**Kick-off memo: camera-lifting drone**

Film crews want to fly a cinema camera through places where a large lifter doesn't fit. We will build a multirotor for them on 7-inch propellers, flown by live video. We plan 400 a year.

**Lifting and flying**
- Payload: 1.5 kg. The camera is up to 90 mm wide and 100 mm long, with its centre of mass 45 mm above its base.
- The camera mount must bear 3 g (45 N). Each motor's mount must bear a full thrust of 20 N.
- At least 4 minutes in the air with the camera, on one charge.
- Twice the hover thrust in short bursts.
- If one motor stops, the aircraft must still land under control with the camera on.
- Mass without battery and cinema camera: 1,124 g.

**Size and ground**
- With propellers turning, it fits a 520 mm square. Without camera and battery it is at most 160 mm high at every camera angle.
- Nothing that spins may come within 35 mm of the ground.
- It stands on a 15° slope with camera and battery on.

**Picture**
- Camera angle adjustable by hand from level to at least 20° up, and firm at 3 g.
- Propeller vibration must not show in the picture.

**It must fit**
- Camera thread 1/4-20 to ISO 1222.
- The crews' battery: six lithium cells, 22.2 V, 5,000 mAh, 0.8 kg, about 140 x 50 x 50 mm, with an XT60 plug rated 60 A.
- Flight boards on a 30.5 mm square hole pattern, and a 19 mm pilot camera.

**Use**
- Outdoors in dry weather, 0 to 40 °C.

**Cost**
- The pieces made to our drawings should cost no more than 400 dollars an aircraft. Processes and suppliers are open.

## Design

Positions are from the aircraft's centre, with y to the rear and z up from the ground.

**1. What 1.5 kg asks of the rotors**
- I allow 1.3 kg for the aircraft. With camera and battery that makes 3.6 kg, or 35 N.
- Four 178 mm discs cover 0.0995 m². Ideal hover power is 35^1.5 / √(2 x 1.2 x 0.0995) = about 424 W. At 40% overall efficiency that is 1,060 W, or 48 A.
- Using 80% of the pack gives 5 x 0.8 / 48 x 60 = 5 minutes.

**2. Eight rotors in a 520 mm square**
- Four larger rotors would hover on less power, but one stopped motor brings them down.
- Eight 178 mm rotors in a flat ring with 10 mm gaps need about 630 mm.
- Four coaxial pairs on a 396 mm diagonal need 458 mm. If one motor stops, its partner carries 8.8 N. It can give 20 N for 3 s, but only about 9 N steadily.
- Neighbouring discs stand 102 mm apart, so a 90 mm camera fits between the front pairs.

**3. Motor and current**
- At 20 N a propeller takes about 730 W at 21,000 rpm, which is 0.33 N m. The bought 2806.5 motor gives 0.33 N m at its peak and 0.15 steadily. Hover needs 0.33 x 4.4 / 20 = 0.07 N m.
- The propeller sits directly on the motor. A reducer would add mass and gain nothing.
- The plug sets the limit: 160 A for 3 s, then 60 A. The burst gives (160 / 48)^(2/3) = 2.2 times hover thrust. The steady limit gives only 1.16 times.

**4. Arms that climb**
- Level arms at body height would leave the lower shafts 5 mm above the ground. Legs 30 mm longer would cure that, but make the aircraft 173 mm high.
- So each arm rises 38 mm from root to tip. The lowest shaft end is at 43 mm, and the height stays at 143 mm with the camera fully tilted.
- The arm stands on edge, 10 mm wide, and 16 mm high at the tip. The rise is then just an outline cut from flat plate, and less arm lies in the airstream than with the section laid flat.

**5. Hollow arms that hide the leads**
- Two 5 mm halves are pocketed to 1 mm skins and 2 mm rims, then bonded. The box keeps 66% of a solid bar's vertical stiffness at 40% of its section.
- Six 2 mm motor leads run inside, out of the propellers' reach.
- Near the upper bend, full thrust gives 40 x 95 / 309 = 12 MPa.
- At the root, tabs pass 40 x 142 / 24 = 237 N into each body plate. The 2.85 mm of metal outside the slot sees 237 / 11.4 = 21 MPa in shear, and in bending at most 237 x 10 / 8 / 2.7 = 110 MPa of about 500.

**6. Where metal earns its mass**
- Carbon plate is about as stiff as aluminium and much lighter, but costs several times as much. The cost aim decides for 7075-T6 in the arms, motor plates, body plates and floating base.
- Camera plate, cheeks, doublers, bumper and skid tubes are phenolic laminate, at half the density. At 3 g the camera plate sees 45 x 53 x 27 / 80 = 805 N mm on about 40 mm³, or 20 MPa of 100.

**7. A body that clamps its arms**
- Two 2 mm plates stand 22 mm apart on 18 posts. The posts are 0.1 mm shorter than the arm roots, so the screws squeeze the arms.
- Three boards on one stack would need 3 x 7.6 = 22.8 mm. The two speed controllers therefore lie in a row, with the flight controller above the front one.
- One speed controller drives the upper motors and the other the lower ones.
- The sides stay open for cooling air.

**8. Camera in front, battery behind**
- The camera sits 49.5 mm ahead of the centre. The 140 mm battery starts 3.5 mm behind the floating base, which needs room to move, so its middle is 112 mm back. The loaded aircraft balances (0.8 x 112 - 1.5 x 49.5) / 3.6 = 4.3 mm behind its centre. With the camera fully tilted its weight moves back, and that becomes about 16 mm. The rotors trim out both.
- Two straps hold the battery on rubber pads.
- The skid tubes are 98 mm apart. With the camera fully tilted the centre of mass is about 120 mm up, and the aircraft tips at atan(49 / 120) = 22°.

**9. A soft base and a firm tilt**
- Ten hollow silicone dampers carry the floating base. At 3 g the front two take about 16 N each, and the rear two are pulled with 4 N.
- The platform turns on a rear rod. A front rod, 80 mm away, is guided from 0 to 25° by its end screws, which run in curved slots.
- At 3 g the camera pulls with 45 x 53 = 2.4 N m. Each knob, tightened to 0.25 N m, presses with about 350 N. Four friction faces hold 4 x 0.15 x 350 x 0.08 = 17 N m.
- A servo would add mass and wiring for an angle that is set before take-off.

**10. Leads and aerials**
- The battery leads are tied to a body post, so a pull on the plug misses the solder joints at the splices and boards. They fork to both speed controllers.
- Metal plates block radio, so both aerials hang behind or below the tail.

**Making, at 400 a year**
- Plates and arm halves: routed from sheet in one set-up, with no tooling to pay off. Pockets open to one face, and inside corners suit the cutter.
- Posts, rods, braces, sleeves and knobs: turned aluminium. Rod clamps: milled. Skid tubes: sawn from laminate tube.
- Legs, skid caps and pilot camera holders: moulded TPU, since they grip by stretching. They have 0.6° of draft.
- Antenna eyes, belly socket and antenna block: printed nylon.
- Dampers: moulded silicone. Battery pads: die-cut rubber.
- Boards: etched and reflowed.
- Bought: motors, propellers, video unit, pilot camera, receiver, plug, straps, cord, braid and fasteners.

**Assembly**
1. Screw the motors to their plates, because the closed box hides these screws.
2. Bond the arm halves round a draw cord. Pull the leads through and close the motor boxes.
3. Fit speed controllers, video unit, receiver, posts and legs to the bottom plate.
4. Seat the arms, slip the braid over the plus leads, and solder all heavy leads while both speed controllers lie open.
5. Add the flight controller and its harnesses, then the top plate with its dampers and catch cords.
6. Draw the dampers and cords through the floating base, knot the cords over a 1.5 mm shim, then hang the platform.
7. Push in the skid tubes, cap them, and fit the propellers last.

For service, the catch cords are cut, to be renewed afterwards, and the floating base is pulled off its dampers, since it covers some of the deck's screws. The top plate then lifts off after 18 screws. A changed arm means unsoldering six motor leads.

**Check against the brief**

The model below still lacks three things asked for here: drives that can land on one motor of a pair, heat sinks, and a bumper that reaches past the pilot camera's lens. All three hold up its release.
- Payload 1.5 kg at 3 g: met by calculation. The highest stress I find from this load is about 53 MPa, in the floating base. A cord's hole at that spot would at most triple it, to 159 MPa of about 500.
- 20 N a motor: met by calculation, with at most 110 MPa of about 500 where the arms pull on the body plates.
- 4 minutes: 5 calculated; to be tested.
- Twice hover thrust: 2.2 calculated for 3 s; to be tested.
- One motor stopped: missed with the camera fully tilted, when a rear motor would need about 10 N and gives about 9 steadily. With the camera level it would need 8.8 x (1 + 4.3 / 140) = 9.1 N, which is all it gives, so a controlled landing isn't shown there either. Motors and speed controllers must bear more than 0.33 x 10 / 20 = 0.165 N m through a landing, which may add mass; then to be tested.
- Mass 1,124 g: missed. I estimate 1.3 kg, about 16% over. Carbon plate would win some of it back, at a price. Question to the buyer: may it weigh 1.3 kg, which the sums above already carry, or is carbon worth the money? What the missing things weigh comes on top.
- 520 mm square: met, 458. Height 160 mm: met, 143.
- 35 mm above ground: met, 43.
- 15° slope: met by calculation, 22° at full camera tilt.
- Tilt of 20°: met, 25°. Hold at 3 g: met by calculation.
- Camera size: met, about 14 mm from the discs at the camera's front corners.
- Vibration: to be tested. I estimate the arms' first modes near 100 Hz sideways and 200 Hz vertically; hover speed lies between them at about 160 Hz.
- Camera thread: met, 1/4-20 standing out 4.5 mm. Battery: met, 51.5 mm between the straps' sides for its 50. Plug: met, an XT60 held to 60 A steadily. Board pattern and pilot camera: met, 30.5 and 19 mm.
- 0 to 40 °C: missed. The speed controllers would overheat at high load in still air. Each needs a heat sink, sized for its losses at 40 °C; the front one has to fit under the flight controller. Then to be tested.
- 400 dollars: not costed; the drawn pieces must be priced at 400 a year before release. Flat plates without tooling, 7075 in place of carbon, and one motor plate used eight times serve it.

**Trade-offs I accept, and two hazards I don't**
- In a hard landing the rear dampers may be pulled harder than their lips hold, which I estimate at 20 to 25 N. Four nylon cords, knotted through holes with rounded edges, then catch the floating base after 1.5 mm. The rear cords stand nearer the middle than the rear dampers, so I reckon with 35 N on each. A 400 N cord that stretches 20% over its 19 mm gives about 100 N/mm, and sees 35 + √(35² + 2 x 100 x 35 x 1.5) = 143 N; with its knots it holds about 200 N. It stretches 1.4 mm, so the base rises 2.9 mm there, and 2.9 x 82.5 / 73.5 = 3.3 mm at the rear dampers if it turns about the front ones. The dampers reach 4 mm into the top plate, so their ends stay in the holes and keep the camera from sliding into the propellers, unless the front ones sink more than about 6 mm. A drop test must show how far they sink; if it is more, the rear cords must move back. Inspect dampers and cords afterwards.
- A hard side hit opens an arm's seam before it breaks the metal, and bent aluminium stays bent.
- The motor supply has no fuse, so a crushed lead could start a fire. One that melted in the air would stop all eight motors, so I leave it out, as is usual on such aircraft. Silicone alone is soon cut through on a plate's edge, so sleeves of 0.2 mm aramid braid cover the plus leads from the plug to the speed controllers; these can't withstand every crush, so disarm and unplug the battery after any crash. The risk that remains is open. Question to the buyer: may it fly without a fuse?
- The pilot camera's lens stands almost 2 mm ahead of the bumper, so a low obstacle can strike it before the bumper. The bumper must be drawn longer by more than that.

design.py (build123d, millimetres) builds the pieces and their assembly, and ends with product, the parts list, where each made piece names the folder of its shop programs. Its other words: bodies: what moves as one, the first standing still; joins: how the copies of a body hold; joints: a tree, each at 0 in the pose drawn; after: joints that move first; holds_by: the pair that keeps a setting, or hand, or load; stops: copies that meet at the end of a range; cables: drawn only; order: each copy with the way it comes from, and how far; show: about six seconds of the product at work; comes_out: pulls right out; carries: the load of its use; yearly: how many are made in a year; spec: the ratings, loads, sizes and flows of such a product; drives: what moves each axis; tools: tool points with their payload; balances: it walks, flies, swims or balances. Part 1 of 2:

FILE: design.py
"""Coaxial eight-rotor camera lifter with 7 inch propellers. The nose points to -y."""
from math import acos, atan2, copysign, cos, degrees, radians, sin, sqrt, tan

from build123d import *

ALLOY = "aluminium 7075-T6"
LAMINATE = "phenolic laminate"
SOFT, NYLON, SOFT_DRAFT, PRINT_PLAY = "TPU", "PA12", 0.6, 0.4
SIDES = (-1, 1)

# Fasteners and routed plates
M3, M3_CLEAR, M2_CLEAR = 3, 3.2, 2.2
BUTTON_SEAT, BUTTON_SINK = 5.9, 1.8  # counterbore that sinks an M3 button head
TAB_PLAY, SHEET_PLAY, TAB_SINK = 0.1, 0.25, 0.2  # along a routed tab, across the sheet's thickness, and under the far face
CORNER, FINE_CORNER = 0.85, 0.65  # inside radii of a routed plate
CLINCH_D = 4.2  # hole for an M3 press nut

# Body
BOTTOM_Z, BODY_T, BODY_GAP = 38, 2, 22
FLOOR_Z = BOTTOM_Z + BODY_T
ROOF_Z = FLOOR_Z + BODY_GAP
DECK_Z = ROOF_Z + BODY_T
POST_D, POST_WAIST, POST_COLLAR, POST_BORE, POST_THREAD = 5.2, 4.2, 3, 2.5, 7
POST_SHORT = 0.1  # posts are shorter than the arm beside them, so that the plates squeeze it
LEG_Y, LEG_POST_X = 29, (28, 41.5)
NOSE_POST, ROOT_POST, BELLY_POST, TAIL_POST = (11.7, -74), (31, 44.5), (13, 48), (10, 105)
BUMPER_T, DOUBLER_T = 3, 2
DOUBLER_LUG = (37, 12.5)
DECK_HALF, DECK_END = 29.5, 153
TAIL_HALF, TAIL_END = 22.5, 133.5
STRAP_Y, STRAP_W, STRAP_T, STRAP_X = (68, 122), 20, 1.5, 26.5
PAD_T, PAD_HALF = 4, 17

# Arms; r runs out from the middle of the aircraft
MOTOR_R = 396 / 2
ARM_ANGLES = (225, 315, 45, 135)
ARM_T, ARM_H, ARM_Z = 5, 16, 89
ROOT_R, SHOULDER_R, TIP_R = 46, 66.5, 218
ROOT_TABS, ROOT_TAB_L = (50.5, 60.5), 5
ROOT_PLAY = 0.08  # of a root in its mortises, both ways, before anodising; the halves are skimmed to thickness
BOND_R, BOND_GAP = (70, 160), 0.1  # the epoxy lies in a recess of the screw half, so that the halves meet dry at root and tip
TIP_TAB_R, TIP_TAB_L = 13, 4
EXIT_H, DUCT_MOUTH_DEPTH, DUCT_MOUTH_R, DUCT_MOUTH_L = 9, 2.3, 170.5, 6.5  # the leads run between the halves, from the mouth to the exit in the root
DUCT_LINE = [(ROOT_R - 4, 51), (81.5, 51, 28), (108, ARM_Z, 34), (DUCT_MOUTH_R, ARM_Z)]
NOTCH_H, NOTCH_L = 6, 5
ARM_SKIN, ARM_RIM, ROOT_RIM, HOLLOW_CORNER = 1, 2, 2.5, 3.5  # each half is a channel, and the pair a closed box
CROSS_WEB, TIP_POCKET_L = 10, 8.5  # solid round the cross screw, and hollow again beyond it

# Motor boxes
PLATE_T = 5
BOX_X, BOX_Y, BOX_LOBE = 19, 8.5, 4.5
FOOT_PCD = (16, 19)  # the slots take both usual M3 motor feet
FOOT_SEAT_DEPTH, FOOT_SEAT_L = 2, 19.5  # one recess sinks the four heads under the arm's edge
WING_L, WING_W = 31, 4  # it runs on toward the posts, to lighten the plate

# Motor 2806.5, from its foot
BELL_D, BELL_Z, SEAT_Z, SHAFT_TOP = 33.4, 5.5, 19, 33
FOOT_D, FOOT_H, TUBE_D, TUBE_TOP, COLLAR_TOP = 17, 3.5, 11.5, 14.5, 15.6
STATOR_D, STATOR_H, STATOR_Z, TEETH, TOOTH_W = 28, 6.5, 6.8, 12, 2
BELL_SEAM_Z, SHEATH_D, SHEATH_END = 14, 4.9, 19.5
POLES, AIR_GAP, FLUX_WALL = 14, 0.3, 1
BEARING_BORE, BEARING_D, BEARING_W, BEARING_Z = 4, 9, 4, (2.5, 10.5)  # size 684

# Propeller 7 x 4 x 3; the bore fits an M5 motor shaft
PROP_R, BLADES, HUB_D, HUB_H, HUB_BORE = 89, 3, 13, 7, 5.1
TRAILING_EDGE = 0.3
# radius, leading edge y and z, trailing edge y and z, thickness
BLADE = [(3.5, 4.4, 1.4, -4.4, -1.6, 4.6), (11, 6.2, 3.2, -5.4, -2.6, 3.6), (19, 8.8, 4.4, -7.4, -3, 2.7), (30, 10.2, 4.7, -8.2, -2.8, 2.2),
         (45, 9.4, 4, -7.4, -2.1, 1.8), (60, 7.8, 3, -6, -0.9, 1.4), (74, 5.6, 2.1, -4.4, -0.1, 1.1),
         (83, 3.8, 1.5, -3.2, 0.2, 0.8), (PROP_R - 0.2, 0.6, 0.9, -3.2, 0.3, 0.5)]
PROP_ANGLES = (51, 56, 80, 70, 6, 0, 31, 35)  # upper and lower rotor of each arm, at rest
PROP_NUT_H = 6

# Skids
SKID_X, SKID_Z, SKID_D, SKID_WALL, SKID_L = 49, 7, 10, 1, 160
SKID_BORE = SKID_D - 0.4  # the soft legs and caps stretch over the tube
CAP_L, CAP_END = 10, 2
LEG_W, LEG_PAD = 9, 3
SLEEVE_D, SLEEVE_L, FLANGE_D, FLANGE_T = 4.5, LEG_PAD - 0.1, 6.5, 0.6  # takes a leg screw's force past the soft pad
LEG_TOP = BOTTOM_Z - DOUBLER_T

# Damped base
DAMPERS = [(24.5, -53.5), (34, -16), (25, 0), (34, 16), (15.5, 29)]
SPARE_SEAT = (15.5, -29)
CORDS, CORD_D, CORD_KNOT_D, CORD_KNOT_H, CORD_SLACK = [(21, -41), (22, 20)], 1.5, 4.4, 3, 1.5  # they catch the floating base if the lips let go
DAMPER_H, DAMPER_D, DAMPER_NECK, DAMPER_LIP_D, DAMPER_LIP_T, DAMPER_BORE = 13, 17, 9.5, 13.5, 2, 5.4
DAMPER_NOSE_D, SEAT_LEAD_IN = 8, 0.4  # the lead-ins of a lip and its seat
BASE_Z, BASE_T, BASE_HALF = DECK_Z + DAMPER_H, 2.5, 54
CHEEK_Z, CHEEK_T, CHEEK_TOP = BASE_Z + BASE_T, 3, 97.5
ROD_D, ROD_L, ROD_PLAY, ROD_THREAD = 5, 97.2, 0.03, 9
ROD_DRILLED, ROD_EDGE = ROD_THREAD + 2.5, 0.1  # the edge is barely broken: the end face bears on both sides of the cheek's slot
CHEEK_X = (ROD_L + CHEEK_T) / 2
T_SLOTS, T_NUT_Z, T_NUT_W, T_NUT_H = (-60, -36, -12), 84.5, 5.7, 4.4
CHEEK_TABS, CHEEK_TAB_L = (-48, -24), 12
BRACE_Z, BRACE_D, SPIGOT_D, SPIGOT_L = 83.5, 4, M3_CLEAR - 0.1, 2.5

# Tilting platform; its y runs from the pivot rod
PIVOT_Y, PIVOT_Z, ROD_PITCH = 3.5, 95.5, 80
TILT, TILT_MAX = 21, 25
HORN_IN, HORN_OUT = 72.5, 85.5
CLAMP_X, CLAMP_W, CLAMP_H, CLAMP_EAR, CLAMP_PITCH, CLAMP_ROUND = (28, 44), 9, 4.5, 5.5, 16, 2
SLIT_Y, SLIT_W = 1.7, 0.5  # through the ear that lies under the plate's middle
TABLE_T, TABLE_HALF, POCKET_DEPTH = 3.5, 48.3, 1.3
TRIPOD_Y, TRIPOD_D, TRIPOD_PROUD = -53, 6.35, 4.5  # 1/4-20 UNC camera screw, standing out as ISO 1222 asks
KEEPER_T = 1.2  # the washer lies just under the camera's seat and backs the pocket's floor against the screw
KNOB_D, KNOB_L, KNOB_NECK_D, KNOB_NECK_L, KNOB_SEAT, KNOB_BORE = 9, 8, 7, 1, 3, 5.8  # the recess takes any ISO 4762 M3 head, 5.32 to 5.68

# Fittings
EYE_X, EYE_D, EYE_H, EYE_SCREW, EYE_BOSS_H = 59, 14, 11, (48.5, 12), 9
BELLY_H, BELLY_EAR = 12, 3
PILOT_Y, PILOT_Z, PILOT_TILT, PILOT_W = -64, 51, 22, 19
HOLDER_T, HOLDER_BORE = 3, POST_D - 0.3
PLUG_AT, SPARE_PLUG_AT = (-35.5, 62.5, 46), (29, -59, 46)
PLUG_H, PLUG_PITCH, CUP_L, HOOD_WALL = 15.5, 7.2, 4, 0.9  # XT60
ANTENNA_Z, ANTENNA_D, ANTENNA_BEND, ANTENNA_DROOP = 49, 3.6, 40, 60  # the stem is bent down behind the tail
ANTENNA_STEM, ANTENNA_HEAD_D, ANTENNA_HEAD_L = 20, 13, 11
WHIP_AT, WHIP_LEAN, WHIP_D, WHIP_BORE, WHIP_L = (13, 114, 47), 25, 3, 1.8, 44  # the receiver's aerial hangs below the tail

# Boards on the 30.5 mm pattern, video unit on the 20 mm pattern
STACK, MINI_STACK, STACK_Y, SPARE_STACK_Y = 30.5, 20, (-22.75, 18.25), 78.75
VOLTS = 22.2
PCB_T, PCB_HOLE, PCB_CORNER = 1.6, 4, 3
ESC_HALF, ESC_INNER, ESC_OUTER, LOBE_X, LOBE_Y, FC_W = 25, -20, 26, 33, -9.5, 39
NUT_H, GROMMET_H = 2.4, 5.2
STOREY = NUT_H + GROMMET_H
ESC_Z = FLOOR_Z + NUT_H + (GROMMET_H - PCB_T) / 2
FC_Z = ESC_Z + STOREY
PHASE_PITCH, PHASE_INSET, PHASE_HOLE = 5.8, 1.9, 1.5
SUPPLY_X, SUPPLY_Y, SUPPLY_HOLE = (8.6, 1.8), -16, 2.4  # plus and minus
CAN_AT, CAN_D, CAN_L, CAN_PITCH, CAN_LEG, CAN_HOLE = (27.5, -14.8), 10, 12.5, 5, 0.6, 0.9
HARNESS_X, SIDE_PORT_Y, SOCKET_Z = 6, 5, 1.5
SPARE_PADS, SPARE_PITCH, SPARE_HOLE = (15.75, -11.15), 1.5, 0.6
ESC_SOCKET, ESC_SOCKET_H, SOCKET_MOUTH, GRIP_L = (21.7, 18.2), 4.3, FC_W / 2 - 0.6, 2  # JST SH
LEAD_D, SUPPLY_D, MAIN_D, SIGNAL_D, COAX_D = 2, 3.2, 4.4, 1.5, 1.1  # 18 AWG, 14 AWG, 12 AWG, signal harness, aerial
LEAD_PITCH = LEAD_D + 0.1
BRAID = (0.2, 0)  # wall of the aramid sleeve on the plus leads; the minus leads have none
VIDEO_Y, VIDEO_W, VIDEO_H = 85, 29, 13
RECEIVER_AT = (10, 61)
SPLICE_X, SPLICE_Y, SPLICE_Z, SPLICE_L, SPLICE_WALL = (-7.7, -1), 36, 55, 12, 0.5
TIE_Z, TIE_W, TIE_LEAN = 53.5, 2.5, 45


def pair(*points):
    """Each point and its twin across the centre line."""
    return [(s * x, y) for x, y in points for s in SIDES]


def quad(*points):
    """Each point in all four quarters."""
    return [(x, s * y) for x, y in pair(*points) for s in SIDES]


def polar(radius, angle):
    return radius * cos(radians(angle)), radius * sin(radians(angle))


def outline(corners, radius=0):
    """A face through corners (x, y) or (x, y, own radius)."""
    stops = []
    for a, b, c in zip(corners[-1:] + corners[:-1], corners, corners[1:] + corners[:1]):
        at, r = Vector(b[:2]), b[2] if len(b) > 2 else radius
        back, on = (Vector(a[:2]) - at).normalized(), (Vector(c[:2]) - at).normalized()
        half = acos(back.dot(on)) / 2
        stops.append((at + back * r / tan(half), at + (back + on).normalized() * (r / sin(half) - r), at + on * r / tan(half)) if r else (at,))
    edges = []
    for here, there in zip(stops, stops[1:] + stops[:1]):
        if len(here) == 3:
            edges.append(Edge.make_three_point_arc(*here))
        edges.append(Edge.make_line(here[-1], there[0]))
    face = Face(Wire(edges))
    return face if face.normal_at().Z > 0 else -face


def whole(half):
    """The corners of a symmetric outline from those of its +x half."""
    return half + [(-p[0], *p[1:]) for p in half[::-1] if p[0]]


def twins(corners, radius=0):
    """A window and its mirror image."""
    return [outline([(s * p[0], *p[1:]) for p in corners], radius) for s in SIDES]


def band(line, width):
    """A strip of even width along a line of (x, y) ends and (x, y, radius) bends."""
    ways = [(Vector(b[:2]) - Vector(a[:2])).normalized() for a, b in zip(line, line[1:])]
    rims = []
    for s in SIDES:
        rims.append([])
        for p, u, v in zip(line, ways[:1] + ways, ways + ways[-1:]):
            at = Vector(p[:2]) + Vector(0, 0, 1).cross(u + v) * (s * width / 2 / (1 + u.dot(v)))
            inside = s if u.cross(v).Z > 0 else -s
            rims[-1].append((at.X, at.Y, p[2] - inside * width / 2 if len(p) > 2 else 0))
    return outline(rims[0] + rims[1][::-1])


def mortise(length, width, along=TAB_PLAY, across=SHEET_PLAY):
    """A slot for a tab of that length on sheet of that width, with its corners relieved for the cutter."""
    length, width, inset = length + along, width + across, 1.3 * CORNER
    with BuildSketch() as slot:
        Rectangle(length, width)
        with GridLocations(length - inset, width - inset, 2, 2):
            Circle(CORNER)
    return slot.sketch


def turned(profile):
    """A solid of revolution about z from (r, z) or (r, z, radius) corners."""
    with BuildPart() as solid:
        revolve(Plane.XZ * outline(profile), Axis.Z)
    return solid.part


LEG_POSTS = quad(*[(x, LEG_Y) for x in LEG_POST_X])
PLAIN_POSTS = quad(ROOT_POST) + pair(TAIL_POST)
PADDED_POSTS = pair(NOSE_POST, BELLY_POST)
BODY_POSTS = LEG_POSTS + PLAIN_POSTS + PADDED_POSTS
STACK_HOLES = quad((STACK / 2, STACK / 2))
STACK_SCREWS = [(x, y + at) for at in STACK_Y for x, y in STACK_HOLES]
VIDEO_SCREWS = [(x, y + VIDEO_Y) for x, y in quad((MINI_STACK / 2, MINI_STACK / 2))]
BOX_POSTS = quad((BOX_X, BOX_Y))
FOOT_ANGLES = (45, 135, 225, 315)
FOOT_SCREWS = [polar(FOOT_PCD[1] / 2, a) for a in FOOT_ANGLES]
CLAMPS = pair(*[(x, y) for y in (0, -ROD_PITCH) for x in CLAMP_X])
CLAMP_SCREWS = [(x, y + s * CLAMP_PITCH / 2) for x, y in CLAMPS for s in SIDES]
CHEEK_SCREWS = pair(*[(CHEEK_X, y) for y in T_SLOTS])
ROOT_MORTISES = [Rot(0, 0, a) * Pos(r, 0) for a in ARM_ANGLES for r in ROOT_TABS]
DAMPER_SEATS = pair(*DAMPERS, SPARE_SEAT)
# three pads a motor, round a speed controller's sides and outer end; each looks outward along its x
PHASE_PADS = [Rot(0, 0, turn) * Pos(edge - PHASE_INSET, (k - 1.5) * PHASE_PITCH) for turn, edge in ((0, ESC_HALF), (90, ESC_OUTER), (180, ESC_HALF)) for k in range(4)]
ROOT_CORNERS = [(41, -52.6, 1.5), (52.6, -41, 1.5)], [(52.6, 41, 1.5), (41, 52.6, 1.5)]


# ---------------------------------------------------------------- body

def make_bottom_plate():
    half = [(0, -74, 20), (15.7, -79.5, 3.5), (15, -51, 14), (36, -48.5, 6), *ROOT_CORNERS[0], (46, -34, 6), (46, -25, 4), (36, -18, 6),
            (36, 18, 6), (46, 25, 4), (46, 34, 6), *ROOT_CORNERS[1], (36, 49.5, 5), (TAIL_HALF, 53, 9), (TAIL_HALF, TAIL_END, 3)]
    with BuildPart() as plate:
        with BuildSketch():
            add(outline(whole(half)))
            with Locations(ROOT_MORTISES):
                add(mortise(ROOT_TAB_L, 2 * ARM_T, ROOT_PLAY, ROOT_PLAY), mode=Mode.SUBTRACT)
            # windows, from the nose to the tail
            add(outline(whole([(8.5, -66), (8.5, -58)]), 1.5), mode=Mode.SUBTRACT)
            add(twins([(2.5, -54), (7, -54), (7, -44), (2.5, -44)], 2), mode=Mode.SUBTRACT)
            add(twins([(2.5, -42), (13.5, -32.5), (2.5, -23)], 2.5), mode=Mode.SUBTRACT)
            add(twins([(4, 0), (12, -6), (12, 6)], 1.5), mode=Mode.SUBTRACT)
            add(outline(whole([(0, -7), (7.5, -18)]), 1.5), mode=Mode.SUBTRACT)
            add(outline(whole([(0, 7), (7.5, 18)]), 1.5), mode=Mode.SUBTRACT)
            add(outline(whole([(7, 35), (7, 42)]), 2), mode=Mode.SUBTRACT)
            add(outline(whole([(6.5, 55.5, 4), (0, 70, 1.5)])), mode=Mode.SUBTRACT)
            add(outline(whole([(0, 91.5, 1.5), (6.5, 105.5, 3.5)])), mode=Mode.SUBTRACT)
            add(twins([(10, 110, 2), (16, 110, 2), (15, 126, 3), (10, 126, 1.5)]), mode=Mode.SUBTRACT)
            with Locations(pair((4, 80.5), (4, 119))):
                SlotOverall(17, 2.6, rotation=90, mode=Mode.SUBTRACT)
            with Locations(pair((27, 0))):
                SlotOverall(24, 5, rotation=90, mode=Mode.SUBTRACT)
            with Locations(pair((MINI_STACK / 2, VIDEO_Y - 8), (MINI_STACK / 2, VIDEO_Y + 9))):
                SlotOverall(7, M2_CLEAR, rotation=90, mode=Mode.SUBTRACT)
        extrude(amount=BODY_T)
        with Locations(*BODY_POSTS, *STACK_SCREWS, (0, 0), *pair((19, 130), (STACK / 2, -27.5)), *[(x, y + SPARE_STACK_Y) for x, y in STACK_HOLES]):
            Hole(M3_CLEAR / 2)
        with Locations(pair((MINI_STACK / 2, 54.5), (MINI_STACK / 2, 59.5))):
            Hole(M2_CLEAR / 2)
    return plate.part


def make_top_plate():
    half = [(0, -68, 10), (10, -78.5, 3), (15.7, -77, 3), (15.5, -64, 6), (34, -65, 9), (36, -51.5, 2), (38.5, -50, 2), *ROOT_CORNERS[0],
            (47, -33, 8), (47, -17, 2), (52.5, -15, 3), (52.5, -9, 3), (44.5, -6, 3), (44.5, 6, 3), (52.5, 9, 3), (52.5, 15, 3), (47, 17, 2),
            (47, 33, 8), *ROOT_CORNERS[1], (37, 50, 3), (DECK_HALF, 52, 4), (DECK_HALF, 138, 4), (26.5, 141, 4), (20.5, DECK_END, 4)]
    with BuildPart() as plate:
        with BuildSketch():
            add(outline(whole(half)))
            with Locations(ROOT_MORTISES):
                add(mortise(ROOT_TAB_L, 2 * ARM_T, ROOT_PLAY, ROOT_PLAY), mode=Mode.SUBTRACT)
            add(twins([(2, -57), (11, -55), (11, -42), (2, -42)], 2), mode=Mode.SUBTRACT)
            add(outline(whole([(0, -20), (12, -10), (12, 10), (0, 20)]), 4), mode=Mode.SUBTRACT)
            add(outline(whole([(7.5, 38), (7.5, 48)]), 3), mode=Mode.SUBTRACT)
            add(twins([(9, 135), (18, 135), (17.5, 141), (12.5, 147), (8, 140)], 1.2), mode=Mode.SUBTRACT)
            add(twins([(18.5, 90), (21.5, 90), (21.5, 104), (18.5, 104)], 1.4), mode=Mode.SUBTRACT)
            with Locations(pair((STRAP_X, STRAP_Y[0] + 2), (STRAP_X, STRAP_Y[1]))):
                RectangleRounded(2.6, STRAP_W + 7, 1.2, mode=Mode.SUBTRACT)
            with Locations((0, 72), (0, 94), (0, 120)):
                Circle(5, mode=Mode.SUBTRACT)
        extrude(amount=BODY_T)
        with Locations(*BODY_POSTS, *quad(EYE_SCREW), (0, 149), *pair((10, 149))):
            Hole(M3_CLEAR / 2)
        with Locations(pair(*CORDS)):  # edges rounded by hand, here and in the floating base
            Hole(M2_CLEAR / 2)
        with Locations([(x, y, BODY_T) for x, y in DAMPER_SEATS]):
            CounterSinkHole(DAMPER_NECK / 2, DAMPER_NECK / 2 + SEAT_LEAD_IN, counter_sink_angle=90)
    return plate.part


def make_doubler():
    """Stiffens the bottom plate above the two legs of one side."""
    half = [(20.5, 27, 3), (25, 34, 3), (46, 34, 3), (46, 25, 3), (38.5, 19.5, 3), (40.5, 10.5, 3), (35, 7.5, 3)]
    with BuildPart() as plate:
        with BuildSketch():
            add(outline(half + [(x, -y, r) for x, y, r in half[::-1]]))
            add(outline([(24, -13), (30, -14), (30, 14), (24, 13)], 2), mode=Mode.SUBTRACT)
        extrude(amount=DOUBLER_T)
        with Locations([(x, s * y) for x, y in (*[(x, LEG_Y) for x in LEG_POST_X], DOUBLER_LUG) for s in SIDES]):
            Hole(M3_CLEAR / 2)
    return plate.part


def make_bumper():
    """The chin under the pilot camera."""
    with BuildPart() as plate:
        extrude(outline(whole([(0, -74.5, 20), (16, -80, 3.5), (15.5, -68, 3), (0, -70.5, 20)])), BUMPER_T)
        with Locations(pair(NOSE_POST)):
            Hole(M3_CLEAR / 2)
    return plate.part


def post(length):
    """A waisted spacer with knurled collars, tapped M3 from both ends."""
    lower = [(M3 / 2, 0), (POST_D / 2 - 0.3, 0), (POST_D / 2, 0.3), (POST_D / 2, POST_COLLAR - 0.5), (POST_WAIST / 2, POST_COLLAR + 0.5)]
    bore = [(M3 / 2, length - POST_THREAD), (POST_BORE / 2, length - POST_THREAD), (POST_BORE / 2, POST_THREAD), (M3 / 2, POST_THREAD)]
    return turned(lower + [(r, length - z) for r, z in lower[::-1]] + bore)


def make_body_post():
    return post(BODY_GAP - POST_SHORT)


def make_box_post():
    return post(ARM_H - POST_SHORT)


# ---------------------------------------------------------------- arms

def tab(middle, length, z, height):
    """The corners of a tab on an edge at z, going outward into a plate of that height."""
    height -= copysign(TAB_SINK, height)
    return [(middle - length / 2, z), (middle - length / 2, z + height, 0.3), (middle + length / 2, z + height, 0.3), (middle + length / 2, z)]


def arm_half(duct_side):
    """One 5 mm half of an arm, flat: x is r, y is the height; its hollow, which is the lead duct, opens to +z or -z."""
    top, low = ARM_Z + ARM_H / 2, ARM_Z - ARM_H / 2
    upper = [c for r in ROOT_TABS for c in tab(r, ROOT_TAB_L, ROOF_Z, BODY_T)]
    lower = [c for r in ROOT_TABS for c in tab(r, ROOT_TAB_L, FLOOR_Z, -BODY_T)]
    tip_upper = [c for s in SIDES for c in tab(MOTOR_R + s * TIP_TAB_R, TIP_TAB_L, top, PLATE_T)]
    tip_lower = [c for s in SIDES for c in tab(MOTOR_R + s * TIP_TAB_R, TIP_TAB_L, low, -PLATE_T)]
    back = [(ROOT_R, ROOF_Z), *upper, (SHOULDER_R, ROOF_Z), (SHOULDER_R, DECK_Z), (77.5, DECK_Z, 22), (103, top, 36), *tip_upper, (TIP_R, top, 0.5)]
    belly = [(ROOT_R, FLOOR_Z), *lower, (SHOULDER_R, FLOOR_Z), (SHOULDER_R, BOTTOM_Z), (85, BOTTOM_Z, 33), (112.5, low, 34), *tip_lower, (TIP_R, low, 0.5)]
    roots = [(r + s * (ROOT_TAB_L / 2 + 0.65 * CORNER), z) for r in ROOT_TABS for s in SIDES for z in (ROOF_Z + 0.65 * CORNER, FLOOR_Z - 0.65 * CORNER)]
    roots += [(MOTOR_R + t * TIP_TAB_R + s * (TIP_TAB_L / 2 + 0.65 * CORNER), z) for t in SIDES for s in SIDES for z in (top + 0.65 * CORNER, low - 0.65 * CORNER)]
    roots += [(SHOULDER_R - 0.65 * CORNER, z) for z in (ROOF_Z + 0.65 * CORNER, FLOOR_Z - 0.65 * CORNER)]
    exit_z, web = DUCT_LINE[0][1], MOTOR_R - CROSS_WEB / 2
    floor = [(50, exit_z - 2.5), (61, FLOOR_Z + ROOT_RIM, 5), (85.4, FLOOR_Z + ROOT_RIM, 28), (111.4, low + ARM_RIM, 36), (web, low + ARM_RIM, HOLLOW_CORNER)]
    roof = [(50, exit_z + 2.5), (61, ROOF_Z - ROOT_RIM, 5), (76.6, ROOF_Z - ROOT_RIM, 24), (104, top - ARM_RIM, 34), (web, top - ARM_RIM, HOLLOW_CORNER)]
    with BuildPart() as half:
        with BuildSketch():
            add(outline(belly + back[::-1]))
            with Locations(roots):
                Circle(CORNER, mode=Mode.SUBTRACT)
            with Locations((TIP_R, ARM_Z)):
                SlotOverall(2 * NOTCH_L, NOTCH_H, mode=Mode.SUBTRACT)
            with Locations((ROOT_R, exit_z)):  # the leads turn out to both sides here
                RectangleRounded(17, EXIT_H, 2, mode=Mode.SUBTRACT)
        extrude(amount=ARM_T)
        with BuildSketch(Plane.XY.offset(ARM_SKIN if duct_side > 0 else 0)):
            add(outline(floor + roof[::-1]))
            with Locations((web + CROSS_WEB + TIP_POCKET_L / 2, ARM_Z)):
                RectangleRounded(TIP_POCKET_L, ARM_H - 2 * ARM_RIM, HOLLOW_CORNER)
        extrude(amount=ARM_T - ARM_SKIN, mode=Mode.SUBTRACT)
        with BuildSketch(Plane.XY.offset(ARM_T - DUCT_MOUTH_DEPTH if duct_side > 0 else 0)):
            with Locations((DUCT_MOUTH_R, ARM_Z)):
                Rectangle(DUCT_MOUTH_L, ARM_H + 2)
            mouth = DUCT_MOUTH_R - DUCT_MOUTH_L / 2
            add(outline([(mouth - 5, ARM_Z - 3), (mouth + 1, ARM_Z - 8), (mouth + 1, ARM_Z + 8), (mouth - 5, ARM_Z + 3)]))
        extrude(amount=DUCT_MOUTH_DEPTH, mode=Mode.SUBTRACT)
        with Locations((MOTOR_R, ARM_Z)):
            Hole(M3_CLEAR / 2 if duct_side > 0 else CLINCH_D / 2)  # the second half takes an M3 press nut
    return half.part


def make_screw_arm():
    start, end = BOND_R
    with BuildPart() as half:
        add(arm_half(1))
        with Locations((start, 0, ARM_T)):
            Box(end - start, ARM_Z + ARM_H, BOND_GAP, align=(Align.MIN, Align.MIN, Align.MAX), mode=Mode.SUBTRACT)
    return half.part


def make_nut_arm():
    return arm_half(-1)


def make_motor_plate():
    end, side = BOX_X + BOX_LOBE, BOX_Y + BOX_LOBE
    quarter = [(end, 3.5, 2.5), (end, side, 4.4), (BOX_X - 2.5, side, 3), (BOX_X - 5, side - 1.2, 3)]
    half = [(x, -y, r) for x, y, r in quarter[::-1]] + [(end - 5, 0, 3.5)] + quarter
    with BuildPart() as plate:
        with BuildSketch():
            add(outline(whole(half)))
            Circle(3.5, mode=Mode.SUBTRACT)
            with Locations(pair((TIP_TAB_R, 0))):
                add(mortise(TIP_TAB_L, 2 * ARM_T), mode=Mode.SUBTRACT)
            with PolarLocations(sum(FOOT_PCD) / 4, 4, FOOT_ANGLES[0]):
                SlotCenterToCenter((FOOT_PCD[1] - FOOT_PCD[0]) / 2, M3_CLEAR, mode=Mode.SUBTRACT)
        extrude(amount=PLATE_T)
        with BuildSketch():
            Rectangle(FOOT_SEAT_L, 2 * BOX_Y)
            with GridLocations(0, 2 * BOX_Y, 1, 2):
                SlotOverall(WING_L, WING_W)
        extrude(amount=FOOT_SEAT_DEPTH, mode=Mode.SUBTRACT)
        with Locations(BOX_POSTS):
            Hole(M3_CLEAR / 2)
    return plate.part


# ---------------------------------------------------------------- motor and propeller (bought)

def make_motor_base():
    with BuildPart() as base:
        with BuildSketch():
            Circle(FOOT_D / 2)
            with PolarLocations(FOOT_PCD[1] / 2 - 2, 4, FOOT_ANGLES[0]):
                SlotCenterToCenter(4, 5.8)
        extrude(amount=FOOT_H)
        Cylinder(TUBE_D / 2, TUBE_TOP, align=(Align.CENTER, Align.CENTER, Align.MIN))
        add(turned([(0, 0), (BEARING_D / 2, 0), (BEARING_D / 2, BEARING_Z[0] + BEARING_W), (3.9, BEARING_Z[0] + BEARING_W), (3.9, BEARING_Z[1]),
                    (BEARING_D / 2, BEARING_Z[1]), (BEARING_D / 2, TUBE_TOP), (0, TUBE_TOP)]), mode=Mode.SUBTRACT)
        with Locations(FOOT_SCREWS):
            Hole(M3 / 2)
    return base.part


def make_stator():
    with BuildPart() as stator:
        with BuildSketch(Plane.XY.offset(STATOR_Z)):
            Circle(STATOR_D / 2)
            Circle(STATOR_D / 2 - 1, mode=Mode.SUBTRACT)
            with PolarLocations(STATOR_D / 2, TEETH, 180 / TEETH):
                Rectangle(3, 1.4, mode=Mode.SUBTRACT)
            with PolarLocations(10.2, TEETH):
                Rectangle(6.2, TOOTH_W)
            Circle(7.8)
            Circle(TUBE_D / 2, mode=Mode.SUBTRACT)
        extrude(amount=STATOR_H)
    return stator.part


def make_winding():
    with BuildPart() as coil:
        for r, width, rise in ((8.2, 3.9, 1.2), (10.4, 5.1, 1.7)):
            with BuildSketch(Plane.YZ.offset(r)):
                with Locations((0, STATOR_Z + STATOR_H / 2)):
                    RectangleRounded(width, STATOR_H + 2 * rise, rise + 0.4)
                    Rectangle(TOOTH_W, STATOR_H, mode=Mode.SUBTRACT)
            extrude(amount=2.2)
    with BuildPart() as winding:
        with PolarLocations(0, TEETH):
            add(coil.part)
        add(turned([(8.6, 5), (9.8, 5), (9.8, 6), (8.6, 6)]))  # the wires from coil to coil
    return winding.part


def make_lead_sheath():
    """The heat-shrink over the three leads where they leave the foot."""
    with BuildPart() as sheath:
        with BuildSketch(Plane.YZ.offset(-FOOT_D / 2)):
            with Locations((0, SHEATH_D / 2)):
                Circle(SHEATH_D / 2)
                Circle(SHEATH_D / 2 - 0.2, mode=Mode.SUBTRACT)
        extrude(amount=FOOT_D / 2 - SHEATH_END)
    return sheath.part


def make_motor_bearing():
    bore, rim = BEARING_BORE / 2, BEARING_D / 2
    lower = [(bore, 0), (2.8, 0), (2.8, 0.3), (3.9, 0.3), (3.9, 0), (rim, 0)]
    return turned(lower + [(r, BEARING_W - z) for r, z in lower[::-1]])


def make_bell():
    rim, inside = BELL_D / 2, BELL_D / 2 - FLUX_WALL
    with BuildPart() as bell:
        add(turned([(2.5, COLLAR_TOP), (3.4, COLLAR_TOP), (6, 16.8), (15, 15), (inside, 14.2), (inside, BELL_Z), (rim, BELL_Z),
                    (rim, BELL_SEAM_Z - 0.2), (rim - 0.2, BELL_SEAM_Z), (rim, BELL_SEAM_Z + 0.2), (rim, 15.2),
                    (16, 16.2), (HUB_D / 2, 18.4), (HUB_D / 2, SEAT_Z), (2.5, SEAT_Z)]))
        with BuildSketch(Plane.XY.offset(14)):
            with PolarLocations(0, 6):
                add(outline([(6.9, -3.2), (13.7, -7.1), (15.6, 0, 9), (13.7, 7.1), (6.9, 3.2)], 1.2))
        extrude(amount=5, mode=Mode.SUBTRACT)
    return bell.part


def make_magnets():
    outer = BELL_D / 2 - FLUX_WALL
    with BuildPart() as magnets:
        with BuildSketch(Plane.XY.offset(STATOR_Z - 0.3)):
            Circle(outer)
            Circle(STATOR_D / 2 + AIR_GAP, mode=Mode.SUBTRACT)
            with PolarLocations(outer - 1.3, POLES):  # the epoxy bed stays behind the gaps
                Rectangle(2, 1.2, mode=Mode.SUBTRACT)
        extrude(amount=STATOR_H + 0.6)
    return magnets.part


def make_motor_shaft():
    """Hollow, with an M5 nose and a collar under the bell; the screw in its foot bears on the lower bearing."""
    run = BEARING_BORE / 2 - 0.015
    return turned([(0, 1), (2.8, 1), (2.8, BEARING_Z[0]), (run, BEARING_Z[0]), (run, TUBE_TOP), (2.8, TUBE_TOP), (3.4, COLLAR_TOP), (2.5, COLLAR_TOP),
                   (2.5, SHAFT_TOP - 0.5), (2, SHAFT_TOP), (1.2, SHAFT_TOP), (1.2, 7), (0, 7)])


def blade_line(station, share):
    """The point of the cambered mean line at that share of the chord, from the leading edge."""
    r, lead_y, lead_z, trail_y, trail_z, _ = station
    camber = 0.14 * (lead_y - trail_y) * share * (1 - share)
    return Vector(r, lead_y + (trail_y - lead_y) * share, lead_z + (trail_z - lead_z) * share + camber)


def aerofoil(station):
    """A NACA four-digit section: a round nose, and a thin trailing edge."""
    def skin(share, side):
        fullness = 1.4845 * sqrt(share) - 0.63 * share - 1.758 * share ** 2 + 1.4215 * share ** 3 - 0.518 * share ** 4
        return blade_line(station, share) + Vector(0, 0, side * (station[5] * fullness + TRAILING_EDGE * share / 2))

    steps = [k / 6 for k in range(-6, 7)]
    points = [skin(step ** 2, copysign(1, step)) for step in steps]
    return Face(Wire([Edge.make_spline(points, parameters=steps), Edge.make_line(points[-1], points[0])]))


def make_ccw_propeller():
    rim, draft = HUB_D / 2, HUB_H / 2 * tan(radians(1.5))
    with BuildPart() as blade:
        loft([aerofoil(station) for station in BLADE])
    with BuildPart() as propeller:
        add(turned([(0, -HUB_H / 2), (rim - draft, -HUB_H / 2), (rim, 0), (rim - draft, HUB_H / 2), (0, HUB_H / 2)]))
        with PolarLocations(0, BLADES):
            add(blade.part)
        Hole(HUB_BORE / 2)
    return propeller.part


def make_cw_propeller():
    with BuildPart() as propeller:
        add(mirror(make_ccw_propeller(), Plane.XZ, mode=Mode.PRIVATE))
    return propeller.part


# ---------------------------------------------------------------- skids and fittings

def make_leg():
    """Flat, parted in its middle plane: x runs across the aircraft, y is the height."""
    pad = LEG_TOP - LEG_PAD
    with BuildPart() as leg:
        with BuildSketch():
            add(outline([(24, LEG_TOP), (24, pad, 1), (31.5, pad), (31.5, 21.5, 2), (SKID_X - 5.6, SKID_Z - 4.1), (SKID_X + 6.7, SKID_Z + 1.8), (48.3, LEG_TOP, 1)]))
            with Locations((SKID_X, SKID_Z)):
                Circle(SKID_Z)
            add(outline([(35.3, pad), (35.3, 22.5), (41, 14), (49.8, 17), (45.6, pad)], 0.8), mode=Mode.SUBTRACT)
        extrude(amount=LEG_W / 2, both=True, taper=SOFT_DRAFT)
        with Locations((SKID_X, SKID_Z)):
            Hole(SKID_BORE / 2)
        with BuildSketch(Plane.XZ.offset(-LEG_TOP)):
            with Locations([(x, 0) for x in LEG_POST_X]):
                Circle(M3_CLEAR / 2)
        extrude(amount=LEG_TOP, mode=Mode.SUBTRACT)  # the outer hole runs on through the strut, for the key
        with BuildSketch(Plane.XZ.offset(-LEG_TOP)):
            with Locations([(x, 0) for x in LEG_POST_X]):
                Circle(SLEEVE_D / 2)
        extrude(amount=LEG_PAD + 0.5, mode=Mode.SUBTRACT)
    return leg.part


def make_leg_sleeve():
    """The screw draws its end onto the doubler; its flange holds the pad."""
    r, top = SLEEVE_D / 2, FLANGE_T + SLEEVE_L
    return turned([(M3_CLEAR / 2, 0), (FLANGE_D / 2, 0), (FLANGE_D / 2, FLANGE_T), (r, FLANGE_T), (r, top - 0.1), (r - 0.1, top), (M3_CLEAR / 2, top)])


def make_skid_tube():
    with BuildPart() as tube:
        Cylinder(SKID_D / 2, SKID_L)
        Hole(SKID_D / 2 - SKID_WALL)
    return tube.part


def make_skid_cap():
    bore, draft = SKID_BORE / 2, CAP_L * tan(radians(SOFT_DRAFT))
    return turned([(0, 0), (SKID_Z - draft, 0, 0.8), (SKID_Z, CAP_L), (bore + 0.5, CAP_L), (bore + draft, CAP_L - 0.5), (bore, CAP_END), (0, CAP_END)])


def make_antenna_eye():
    """Takes an SMA bulkhead socket: a hole for its 1/4-36 thread over a pocket for its 8 mm hexagon."""
    x, y = EYE_SCREW
    with BuildPart() as eye:
        with BuildSketch():
            add(outline([(x - 1.5, -y), (x + 2, -y), (x + 3, -7), (EYE_X, -5), (EYE_X, 5), (x + 3, 7), (x + 2, y), (x - 1.5, y)]))
            with Locations((x, -y), (x, y)):
                Circle(3.7)
        extrude(amount=EYE_BOSS_H)
        with Locations((EYE_X + 0.5, 0)):
            Cylinder(EYE_D / 2 - 0.5, EYE_H, align=(Align.CENTER, Align.CENTER, Align.MIN))
            Hole((6.35 + PRINT_PLAY) / 2)
        with BuildSketch():
            with Locations((EYE_X + 0.5, 0)):
                RegularPolygon((8 + PRINT_PLAY) / 2, 6, major_radius=False)
        extrude(amount=EYE_H - 4, mode=Mode.SUBTRACT)
        with Locations((x, -y, EYE_BOSS_H), (x, y, EYE_BOSS_H)):
            CounterBoreHole((M3 + PRINT_PLAY) / 2, 2, 5)  # for an M3 x 5 insert
    return eye.part


def make_belly_socket():
    """An open cup for the lead of a battery slung below; its z points down."""
    with BuildPart() as socket:
        with BuildSketch():
            add(outline(whole([(7, 40), (17, 44.5, 2), (17, 52, 3), (9.5, 52, 3), (7, 45.5)])))
        extrude(amount=BELLY_EAR)
        extrude(outline(whole([(5, 28.5), (11.7, 35.5), (10.5, 44.5)]), 1), BELLY_H)
        extrude(outline(whole([(4.3, 30.3), (9.8, 36), (9, 42.7)]), 0.5), BELLY_H, mode=Mode.SUBTRACT)
        with Locations(pair(BELLY_POST)):
            Hole((M3 + PRINT_PLAY) / 2)
    return socket.part


def make_camera_holder():
    """Stretches over a nose post; it is turned over for the other side."""
    y, inner, end = NOSE_POST[1], PILOT_W / 2, BODY_GAP / 2 - 0.1
    bore, draft = HOLDER_BORE / 2, end * tan(radians(SOFT_DRAFT))
    with BuildPart() as holder:
        with BuildSketch():
            add(outline([(inner, y), (inner + HOLDER_T, y), (inner + HOLDER_T, PILOT_Y + 4.5, 1), (inner, PILOT_Y + 4.5, 0.5)]))
            with Locations(NOSE_POST):
                Circle(3.9)
        extrude(amount=end, both=True, taper=SOFT_DRAFT)
        with Locations(NOSE_POST):
            add(turned([(0, -end), (bore, -end), (bore - draft, 0), (bore, end), (0, end)]), mode=Mode.SUBTRACT)
        with BuildSketch(Plane.YZ.offset(inner)):
            with Locations((PILOT_Y, 0)):
                Circle(M2_CLEAR / 2)
        extrude(amount=HOLDER_T, mode=Mode.SUBTRACT)
    return holder.part


def make_antenna_block():
    """Slides over the tail posts; it steadies the video antenna's stem, and its lug holds the aerial tube."""
    mouth = Vector(WHIP_AT) - (0, TAIL_POST[1], FLOOR_Z)
    with BuildPart() as block:
        with BuildSketch():
            with Locations((mouth.X, mouth.Y)):
                RectangleRounded(7, 15, 1.5)
        extrude(amount=mouth.Z - 1)
        with BuildSketch():
            RectangleRounded(2 * TAIL_POST[0] + 8.4, 9, 1.5)
        extrude(amount=BODY_GAP - PRINT_PLAY)
        with Locations(pair((TAIL_POST[0], 0))):
            Hole((POST_D + PRINT_PLAY) / 2)
        with BuildSketch(Plane.XZ):
            with Locations((0, ANTENNA_Z - FLOOR_Z)):
                Circle((ANTENNA_D + PRINT_PLAY) / 2)
        extrude(amount=5, both=True, mode=Mode.SUBTRACT)
        with Locations(Pos(mouth) * Rot(WHIP_LEAN, 0, 0)):
            Hole((WHIP_D + PRINT_PLAY) / 2, 10)
    return block.part


def make_front_pad():
    with BuildPart() as pad:
        with BuildSketch():
            add(outline(whole([(PAD_HALF, 54, 8), (PAD_HALF, 101.5, 6)])))
            with Locations((0, 72), (0, 93)):
                Circle(4.5, mode=Mode.SUBTRACT)
        extrude(amount=PAD_T)
    return pad.part


def make_rear_pad():
    with BuildPart() as pad:
        extrude(outline(whole([(0, 105.5, 30), (PAD_HALF, 111, 6), (PAD_HALF, 132, 6)])), PAD_T)
    return pad.part


BUCKLE_BARS = ((STRAP_X + 0.6, 69.5), (STRAP_X + 4, 78))

def make_strap():
    """Hook-and-loop webbing, closed through its buckle; y is the height."""
    under = ROOF_Z - STRAP_T / 2
    arch = [(-19, 85, 9), (5, 85.5, 60), (BUCKLE_BARS[1][0], BUCKLE_BARS[1][1] + 1.8)]
    with BuildPart() as tail:
        extrude(band([(x, z + STRAP_T - 0.1, *r) for x, z, *r in [(-28, 82), (-19, 85, 18), *arch[1:]]], STRAP_T), STRAP_W / 2, both=True)
        with BuildSketch(Plane.XZ):
            with Locations((12, 0)):
                SlotOverall(78, STRAP_W - 0.2)
        extrude(amount=-100, mode=Mode.INTERSECT)
    with BuildPart() as seam:  # the stitching round the tail
        with BuildSketch(Plane.XZ):
            with Locations((12, 0)):
                SlotOverall(74.6, STRAP_W - 3.6)
                SlotOverall(73.4, STRAP_W - 4.8, mode=Mode.SUBTRACT)
        extrude(amount=-100)
        add(Pos(0, STRAP_T - 0.3) * tail.part, mode=Mode.INTERSECT)
    with BuildPart() as strap:
        with BuildSketch():
            add(band([(STRAP_X, BUCKLE_BARS[0][1] - 1.5), (STRAP_X, under, 1.2), (-STRAP_X, under, 1.2), (-STRAP_X, 67, 6), (-31, 81, 7), *arch], STRAP_T))
            with Locations(*BUCKLE_BARS):
                Circle(1 + STRAP_T)
                Circle(1, mode=Mode.SUBTRACT)
        extrude(amount=STRAP_W / 2, both=True)
        add(tail.part)
        add(seam.part, mode=Mode.SUBTRACT)
    return strap.part


def make_buckle():
    low, high = (Vector(p) for p in BUCKLE_BARS)
    with BuildPart() as buckle:
        with BuildSketch(Plane((low + high) / 2, x_dir=high - low, z_dir=(high - low).cross(Vector(0, 0, 1))), mode=Mode.PRIVATE) as ring:
            RectangleRounded((high - low).length, STRAP_W + 4, 1.9)
        path = ring.sketch.wire()
        sweep(Plane(path @ 0, z_dir=path % 0) * Face(Wire.make_circle(0.95)), path)
    return buckle.part


# ---------------------------------------------------------------- camera mount

def make_damper():
    """Each lip is a cone that starts smaller than its seat."""
    neck, lip, nose, bore = DAMPER_NECK / 2, DAMPER_LIP_D / 2, DAMPER_NOSE_D / 2, DAMPER_BORE / 2
    low, high, middle = -BODY_T - DAMPER_LIP_T, DAMPER_H + BASE_T + DAMPER_LIP_T, DAMPER_H / 2
    with BuildPart() as damper:
        with BuildSketch(Plane.XZ):
            with BuildLine():
                Polyline((bore, 1), (bore, low), (nose, low), (lip, -BODY_T - 0.5), (lip, -BODY_T), (neck, -BODY_T), (neck, 0), (6.3, 0))
                ThreePointArc((6.3, 0), (DAMPER_D / 2, middle), (6.3, DAMPER_H))
                Polyline((6.3, DAMPER_H), (neck, DAMPER_H), (neck, DAMPER_H + BASE_T), (lip, DAMPER_H + BASE_T), (lip, DAMPER_H + BASE_T + 0.5),
                         (nose, high), (bore, high), (bore, DAMPER_H - 1))
                ThreePointArc((bore, DAMPER_H - 1), (1.45 * bore, middle), (bore, 1))
            make_face()
        revolve(axis=Axis.Z)
    return damper.part


def make_catch_cord():
    """One knot lies under the top plate, at z = 0; the other leaves the floating base its slack."""
    r, knot, top = CORD_D / 2, CORD_KNOT_D / 2, BASE_Z + BASE_T + CORD_SLACK - ROOF_Z
    return turned([(0, -CORD_KNOT_H), (knot, -CORD_KNOT_H, 1), (knot, 0), (r, 0), (r, top), (knot, top), (knot, top + CORD_KNOT_H, 1), (0, top + CORD_KNOT_H)])


def make_floating_base():
    half = [(21, -63, 6), (46, -80.5, 3), (BASE_HALF, -80.5, 3), (BASE_HALF, 11, 4), (42, 25.5, 8), (25.5, 26, 2), (25, 38.5, 9), (6, 38.5, 9), (5, 30.5, 1.5)]
    with BuildPart() as base:
        with BuildSketch():
            add(outline(whole(half)))
            with Locations(pair(*[(CHEEK_X, y) for y in CHEEK_TABS])):
                add(mortise(CHEEK_TAB_L, CHEEK_T), rotation=90, mode=Mode.SUBTRACT)
            with Locations((0, 20)):
                Circle(7.5, mode=Mode.SUBTRACT)
            with Locations(pair((18, 15))):
                Circle(3.2, mode=Mode.SUBTRACT)
            add(twins([(2, -59), (12, -59), (14, -42), (2, -42)], 2), mode=Mode.SUBTRACT)
            add(twins([(27, -63.5, 1), (44, -75, 1), (44, -27, 2), (27, -27, 2), (27, -41, 2), (35, -48, 6), (35, -60, 6)]), mode=Mode.SUBTRACT)
            add(twins([(36, -6), (45, -9), (45, 9), (36, 6)], 2), mode=Mode.SUBTRACT)
            add(twins([(2, -19), (20, -19), (14, -5), (15, 9), (2, 9)], 2.5), mode=Mode.SUBTRACT)
            add(outline(whole([(6, -37), (6, -23)]), 3), mode=Mode.SUBTRACT)
        extrude(amount=BASE_T)
        with Locations(pair(*CORDS)):
            Hole(M2_CLEAR / 2)
        with Locations(CHEEK_SCREWS):
            Hole(M3_CLEAR / 2)
        with Locations([Pos(x, y) * Rot(180, 0, 0) for x, y in DAMPER_SEATS]):
            CounterSinkHole(DAMPER_NECK / 2, DAMPER_NECK / 2 + SEAT_LEAD_IN, counter_sink_angle=90)
    return base.part


def on_horn(radius, tilt):
    """(y, z) of the place at that radius from the pivot and that tilt."""
    return PIVOT_Y - polar(radius, tilt)[0], PIVOT_Z + polar(radius, tilt)[1]


def make_cheek():
    """Flat: x is the aircraft's y, y is the height."""
    pivot, crest, slack = (PIVOT_Y, PIVOT_Z), TILT_MAX + 3.6, degrees((M3_CLEAR - M3) / 2 / ROD_PITCH)
    tabs = [c for y in CHEEK_TABS for c in tab(y, CHEEK_TAB_L, CHEEK_Z, -BASE_T)]
    with BuildPart() as cheek:
        with BuildSketch() as side:
            add(outline([(-90, CHEEK_Z), *tabs, (10, CHEEK_Z, 1), (10, 102, 4), (-1, 102, 4), (-6, CHEEK_TOP, 5), (-90, CHEEK_TOP)]))
            with BuildSketch(mode=Mode.PRIVATE) as horn:
                add(outline([pivot, on_horn(110, crest), on_horn(110, 0)]))
                with Locations(pivot):
                    Circle(HORN_IN, mode=Mode.SUBTRACT)
            add(horn.sketch)
            with Locations(pivot):
                Circle(HORN_OUT, mode=Mode.INTERSECT)
            fillet(side.vertices().group_by(Axis.Y)[-2] + side.vertices().group_by(Axis.Y)[-1], 3.5)
            fillet(side.vertices().sort_by_distance((PIVOT_Y - HORN_IN, CHEEK_TOP))[0], 5)
            SlotArc(Edge.make_three_point_arc(*[on_horn(ROD_PITCH, a) for a in (slack, TILT_MAX / 2, TILT_MAX - slack)]), M3_CLEAR, mode=Mode.SUBTRACT)
            with Locations([(y + s * (CHEEK_TAB_L / 2 + 0.65 * CORNER), CHEEK_Z - 0.65 * CORNER) for y in CHEEK_TABS for s in SIDES]):
                Circle(CORNER, mode=Mode.SUBTRACT)
            with Locations([(y, T_NUT_Z) for y in T_SLOTS]):  # T-slots for M3 lock nuts
                RectangleRounded(M3_CLEAR, 12.5, CORNER, mode=Mode.SUBTRACT)
                add(outline(whole([(T_NUT_W / 2, 0), (T_NUT_W / 2, T_NUT_H, FINE_CORNER)])), mode=Mode.SUBTRACT)
                with Locations(pair((T_NUT_W / 2, FINE_CORNER))):  # relieved sideways, to leave the nut its ledges
                    Circle(FINE_CORNER, mode=Mode.SUBTRACT)
        extrude(amount=CHEEK_T / 2, both=True)
        with Locations(pivot, *[(y, BRACE_Z) for y in (*CHEEK_TABS, -72)]):
            Hole(M3_CLEAR / 2)
    return cheek.part


def make_cross_rod():
    """Tapped M3 in both ends; it slides into the clamps' 5 mm bores, which then pinch it."""
    r = (ROD_D - ROD_PLAY) / 2
    lower = [(0, ROD_DRILLED + 0.75), (POST_BORE / 2, ROD_DRILLED), (POST_BORE / 2, ROD_THREAD), (M3 / 2, ROD_THREAD), (M3 / 2, 0), (r - ROD_EDGE, 0), (r, ROD_EDGE)]
    return turned(lower + [(x, ROD_L - z) for x, z in lower[::-1]])


def make_brace():
    """A strut, bonded into the cheeks; they are pushed home on its shoulders before their screws are tightened."""
    r, spigot = BRACE_D / 2, SPIGOT_D / 2
    lower = [(0, -SPIGOT_L), (spigot - 0.3, -SPIGOT_L), (spigot, 0.3 - SPIGOT_L), (spigot, 0), (r, 0)]
    return turned(lower + [(x, ROD_L - z) for x, z in lower[::-1]])


def make_rod_clamp():
    """The screw of the +x ear draws its slit shut on the rod. z runs along the rod; the face at y = CLAMP_H lies under the camera plate."""
    with BuildPart() as clamp:
        extrude(outline(whole([(CLAMP_H, -CLAMP_H, CLAMP_ROUND), (CLAMP_H, CLAMP_H - CLAMP_EAR)])), CLAMP_W / 2, both=True)
        with BuildSketch(Plane.XZ.offset(-CLAMP_H)):
            SlotCenterToCenter(CLAMP_PITCH, CLAMP_W)
            with Locations(pair((CLAMP_PITCH / 2, 0))):
                Circle(CLINCH_D / 2, mode=Mode.SUBTRACT)
        extrude(amount=CLAMP_EAR)
        Hole(ROD_D / 2)
        with Locations((0, SLIT_Y)):
            Box(CLAMP_PITCH + CLAMP_W, SLIT_W, CLAMP_W, align=(Align.MIN, Align.MIN, Align.CENTER), mode=Mode.SUBTRACT)
    return clamp.part


def make_camera_plate():
    edge = TABLE_HALF
    nick = lambda y: [(edge, y - 3, 1), (edge - 2, y, 1.5), (edge, y + 3, 1)]
    half = [(0, -73, 45), (21.5, -79, 2), (21.5, -94.5, 4), (edge, -94.5, 4), *nick(-ROD_PITCH), (edge, -67, 4), (37, -60, 3), (37, -36, 3), (edge, -29, 4),
            *nick(0), (edge, 19.5, 4), (18, 19.5, 4), (11, 14, 2), (6.5, 17.5, 4)]
    stars = pair(*[(sum(CLAMP_X) / 2, y) for y in (0, -ROD_PITCH)])
    spoke = [(2.2, -11.5, 1.5), (2.2, -6.5, 3), (7.5, 0, 1.2), (2.2, 6.5, 3), (2.2, 11.5, 1.5)]
    with BuildPart() as plate:
        with BuildSketch():
            add(outline(whole(half)))
            with Locations(pair((33, 16), (33, -25))):  # strap slots
                SlotOverall(21, 2.6, mode=Mode.SUBTRACT)
            with Locations(pair((22, -50), (32, -50))):
                SlotOverall(21, 2.6, rotation=90, mode=Mode.SUBTRACT)
            add(twins([(19, -64.5), (19, -76), (5, -72)], 1), mode=Mode.SUBTRACT)
            with Locations(stars):
                RectangleRounded(5, 5, 1.2, rotation=45, mode=Mode.SUBTRACT)
        extrude(amount=TABLE_T)
        with BuildSketch(Plane.XY.offset(TABLE_T)):  # lightening pockets
            add(outline(whole([(0, -71), (16.5, -62), (16.5, -43.5), (0, -34)]), 3))
            with Locations(pair((33, -25))):
                SlotOverall(24, 5.6)
            add(twins([(18.5, -36), (35, -36), (35, -31), (18.5, -31)], 1.5))
            add(twins([(19, -62), (25, -62), (25, -37.8), (19, -37.8)], 2.5))
            add(twins([(27, -60), (35, -65), (35, -37.8), (29, -37.8), (29, -57)], 1.3))
            add(twins([(31.5, -19), (43.5, -19), (37, -12.8)], 1.3))
            add(twins([(18, -19.5), (31, -19.5), (27, -13.5), (22, -13.5)], 1.3))
            with Locations(stars):
                add(outline(whole(spoke)))
        extrude(amount=-POCKET_DEPTH, mode=Mode.SUBTRACT)
        grid = [(0, 11.5 - 12.5 * k) for k in range(4)] + pair((20.5, -1), *[(11, 5 - 12.5 * k) for k in range(4)])
        with Locations(*grid, *[Vector(polar(12.5, 30 + 60 * k)) + (0, TRIPOD_Y) for k in range(6)]):
            Hole(2.75)
        with Locations((0, TRIPOD_Y)):
            Hole(3.25)
        with Locations([(x, y, TABLE_T) for x, y in CLAMP_SCREWS]):
            CounterBoreHole(M3_CLEAR / 2, BUTTON_SEAT / 2, BUTTON_SINK)
    return plate.part


def make_knob():
    """Tapped M3: a cap screw is run home in it and bonded, head and thread; its socket stays open for a key."""
    r, head = KNOB_D / 2, KNOB_BORE / 2
    return turned([(M3 / 2, 0), (KNOB_NECK_D / 2, 0), (KNOB_NECK_D / 2, KNOB_NECK_L), (r - 0.4, KNOB_NECK_L), (r, KNOB_NECK_L + 0.4), (r, KNOB_L - 0.5), (r - 0.5, KNOB_L),
                   (head + 0.3, KNOB_L), (head, KNOB_L - 0.3), (head, KNOB_L - KNOB_SEAT), (M3 / 2, KNOB_L - KNOB_SEAT)])


def make_camera_screw():
    """1/4-20 UNC with a folding ring."""
    r, tip = TRIPOD_D / 2, -TABLE_T - TRIPOD_PROUD
    with BuildPart() as screw:
        add(turned([(0, tip), (r - 0.6, tip), (r, tip + 0.6), (r, 0), (6, 0), (6, 2), (4.5, 2), (4.5, 5.5), (0, 5.5)]))
        with Locations((0, 3, 4.2)):
            Torus(6.3, 1)
    return screw.part


def make_keeper():
    """A threaded nylon washer that keeps the camera screw in the plate, below the camera's seat."""
    return turned([(TRIPOD_D / 2, 0), (6.5, 0), (6.5, KEEPER_T), (TRIPOD_D / 2, KEEPER_T)])


# ---------------------------------------------------------------- electrics

def board(corners):
    with BuildPart() as pcb:
        extrude(outline(corners, PCB_CORNER), PCB_T)
        with Locations(STACK_HOLES):
            Hole(PCB_HOLE / 2)
    return pcb.part


def make_speed_controller():
    """Its -y edge faces the other controller; a capacitor stands on each lobe."""
    with BuildPart() as pcb:
        add(board(whole([(LOBE_X, ESC_INNER), (LOBE_X, LOBE_Y), (ESC_HALF, LOBE_Y, 1), (ESC_HALF, ESC_OUTER, 1.5)])))
        with Locations(PHASE_PADS):
            Hole(PHASE_HOLE / 2)
        with Locations([(x, SUPPLY_Y) for x in SUPPLY_X]):
            Hole(SUPPLY_HOLE / 2)
        with Locations(pair(CAN_AT)):
            with GridLocations(0, CAN_PITCH, 1, 2):
                Hole(CAN_HOLE / 2)
    return pcb.part


def make_flight_controller():
    with BuildPart() as pcb:
        add(board(whole([(FC_W / 2, -FC_W / 2), (FC_W / 2, FC_W / 2)])))
        with Locations(SPARE_PADS):
            with GridLocations(SPARE_PITCH, 0, 4, 1):
                Hole(SPARE_HOLE / 2)
    return pcb.part


def make_grommet():
    lip, neck = (GROMMET_H - PCB_T) / 2, PCB_HOLE / 2
    lower = [(M3 / 2, 0), (2.4, 0), (2.8, 0.5), (2.8, lip), (neck, lip)]
    return turned(lower + [(r, GROMMET_H - z) for r, z in lower[::-1]])


def make_capacitor():
    """Stands on the board at z = 0, bedded in silicone, with its legs through it."""
    r = CAN_D / 2
    with BuildPart() as can:
        add(turned([(0, 0), (r, 0, 0.5), (r, 1.5), (r - 0.4, 2), (r, 2.5), (r, CAN_L, 0.6), (0, CAN_L)]))
        with GridLocations(0, CAN_PITCH, 1, 2):
            Cylinder(CAN_LEG / 2, PCB_T + 1, align=(Align.CENTER, Align.CENTER, Align.MAX))
    return can.part


def make_pilot_camera():
    """Looks along z; tapped M2 in both sides."""
    with BuildPart() as camera:
        with BuildSketch():
            RectangleRounded(PILOT_W, PILOT_W, 3)
        extrude(amount=4, both=True)
        add(turned([(0, 4), (8.5, 4), (8.5, 5.5), (7.5, 7.5), (0, 7.5)]))
        for s in SIDES:
            with Locations(Plane.YZ.offset(s * (PILOT_W / 2 - 2))):
                Cylinder(1, 4, mode=Mode.SUBTRACT)
    return camera.part
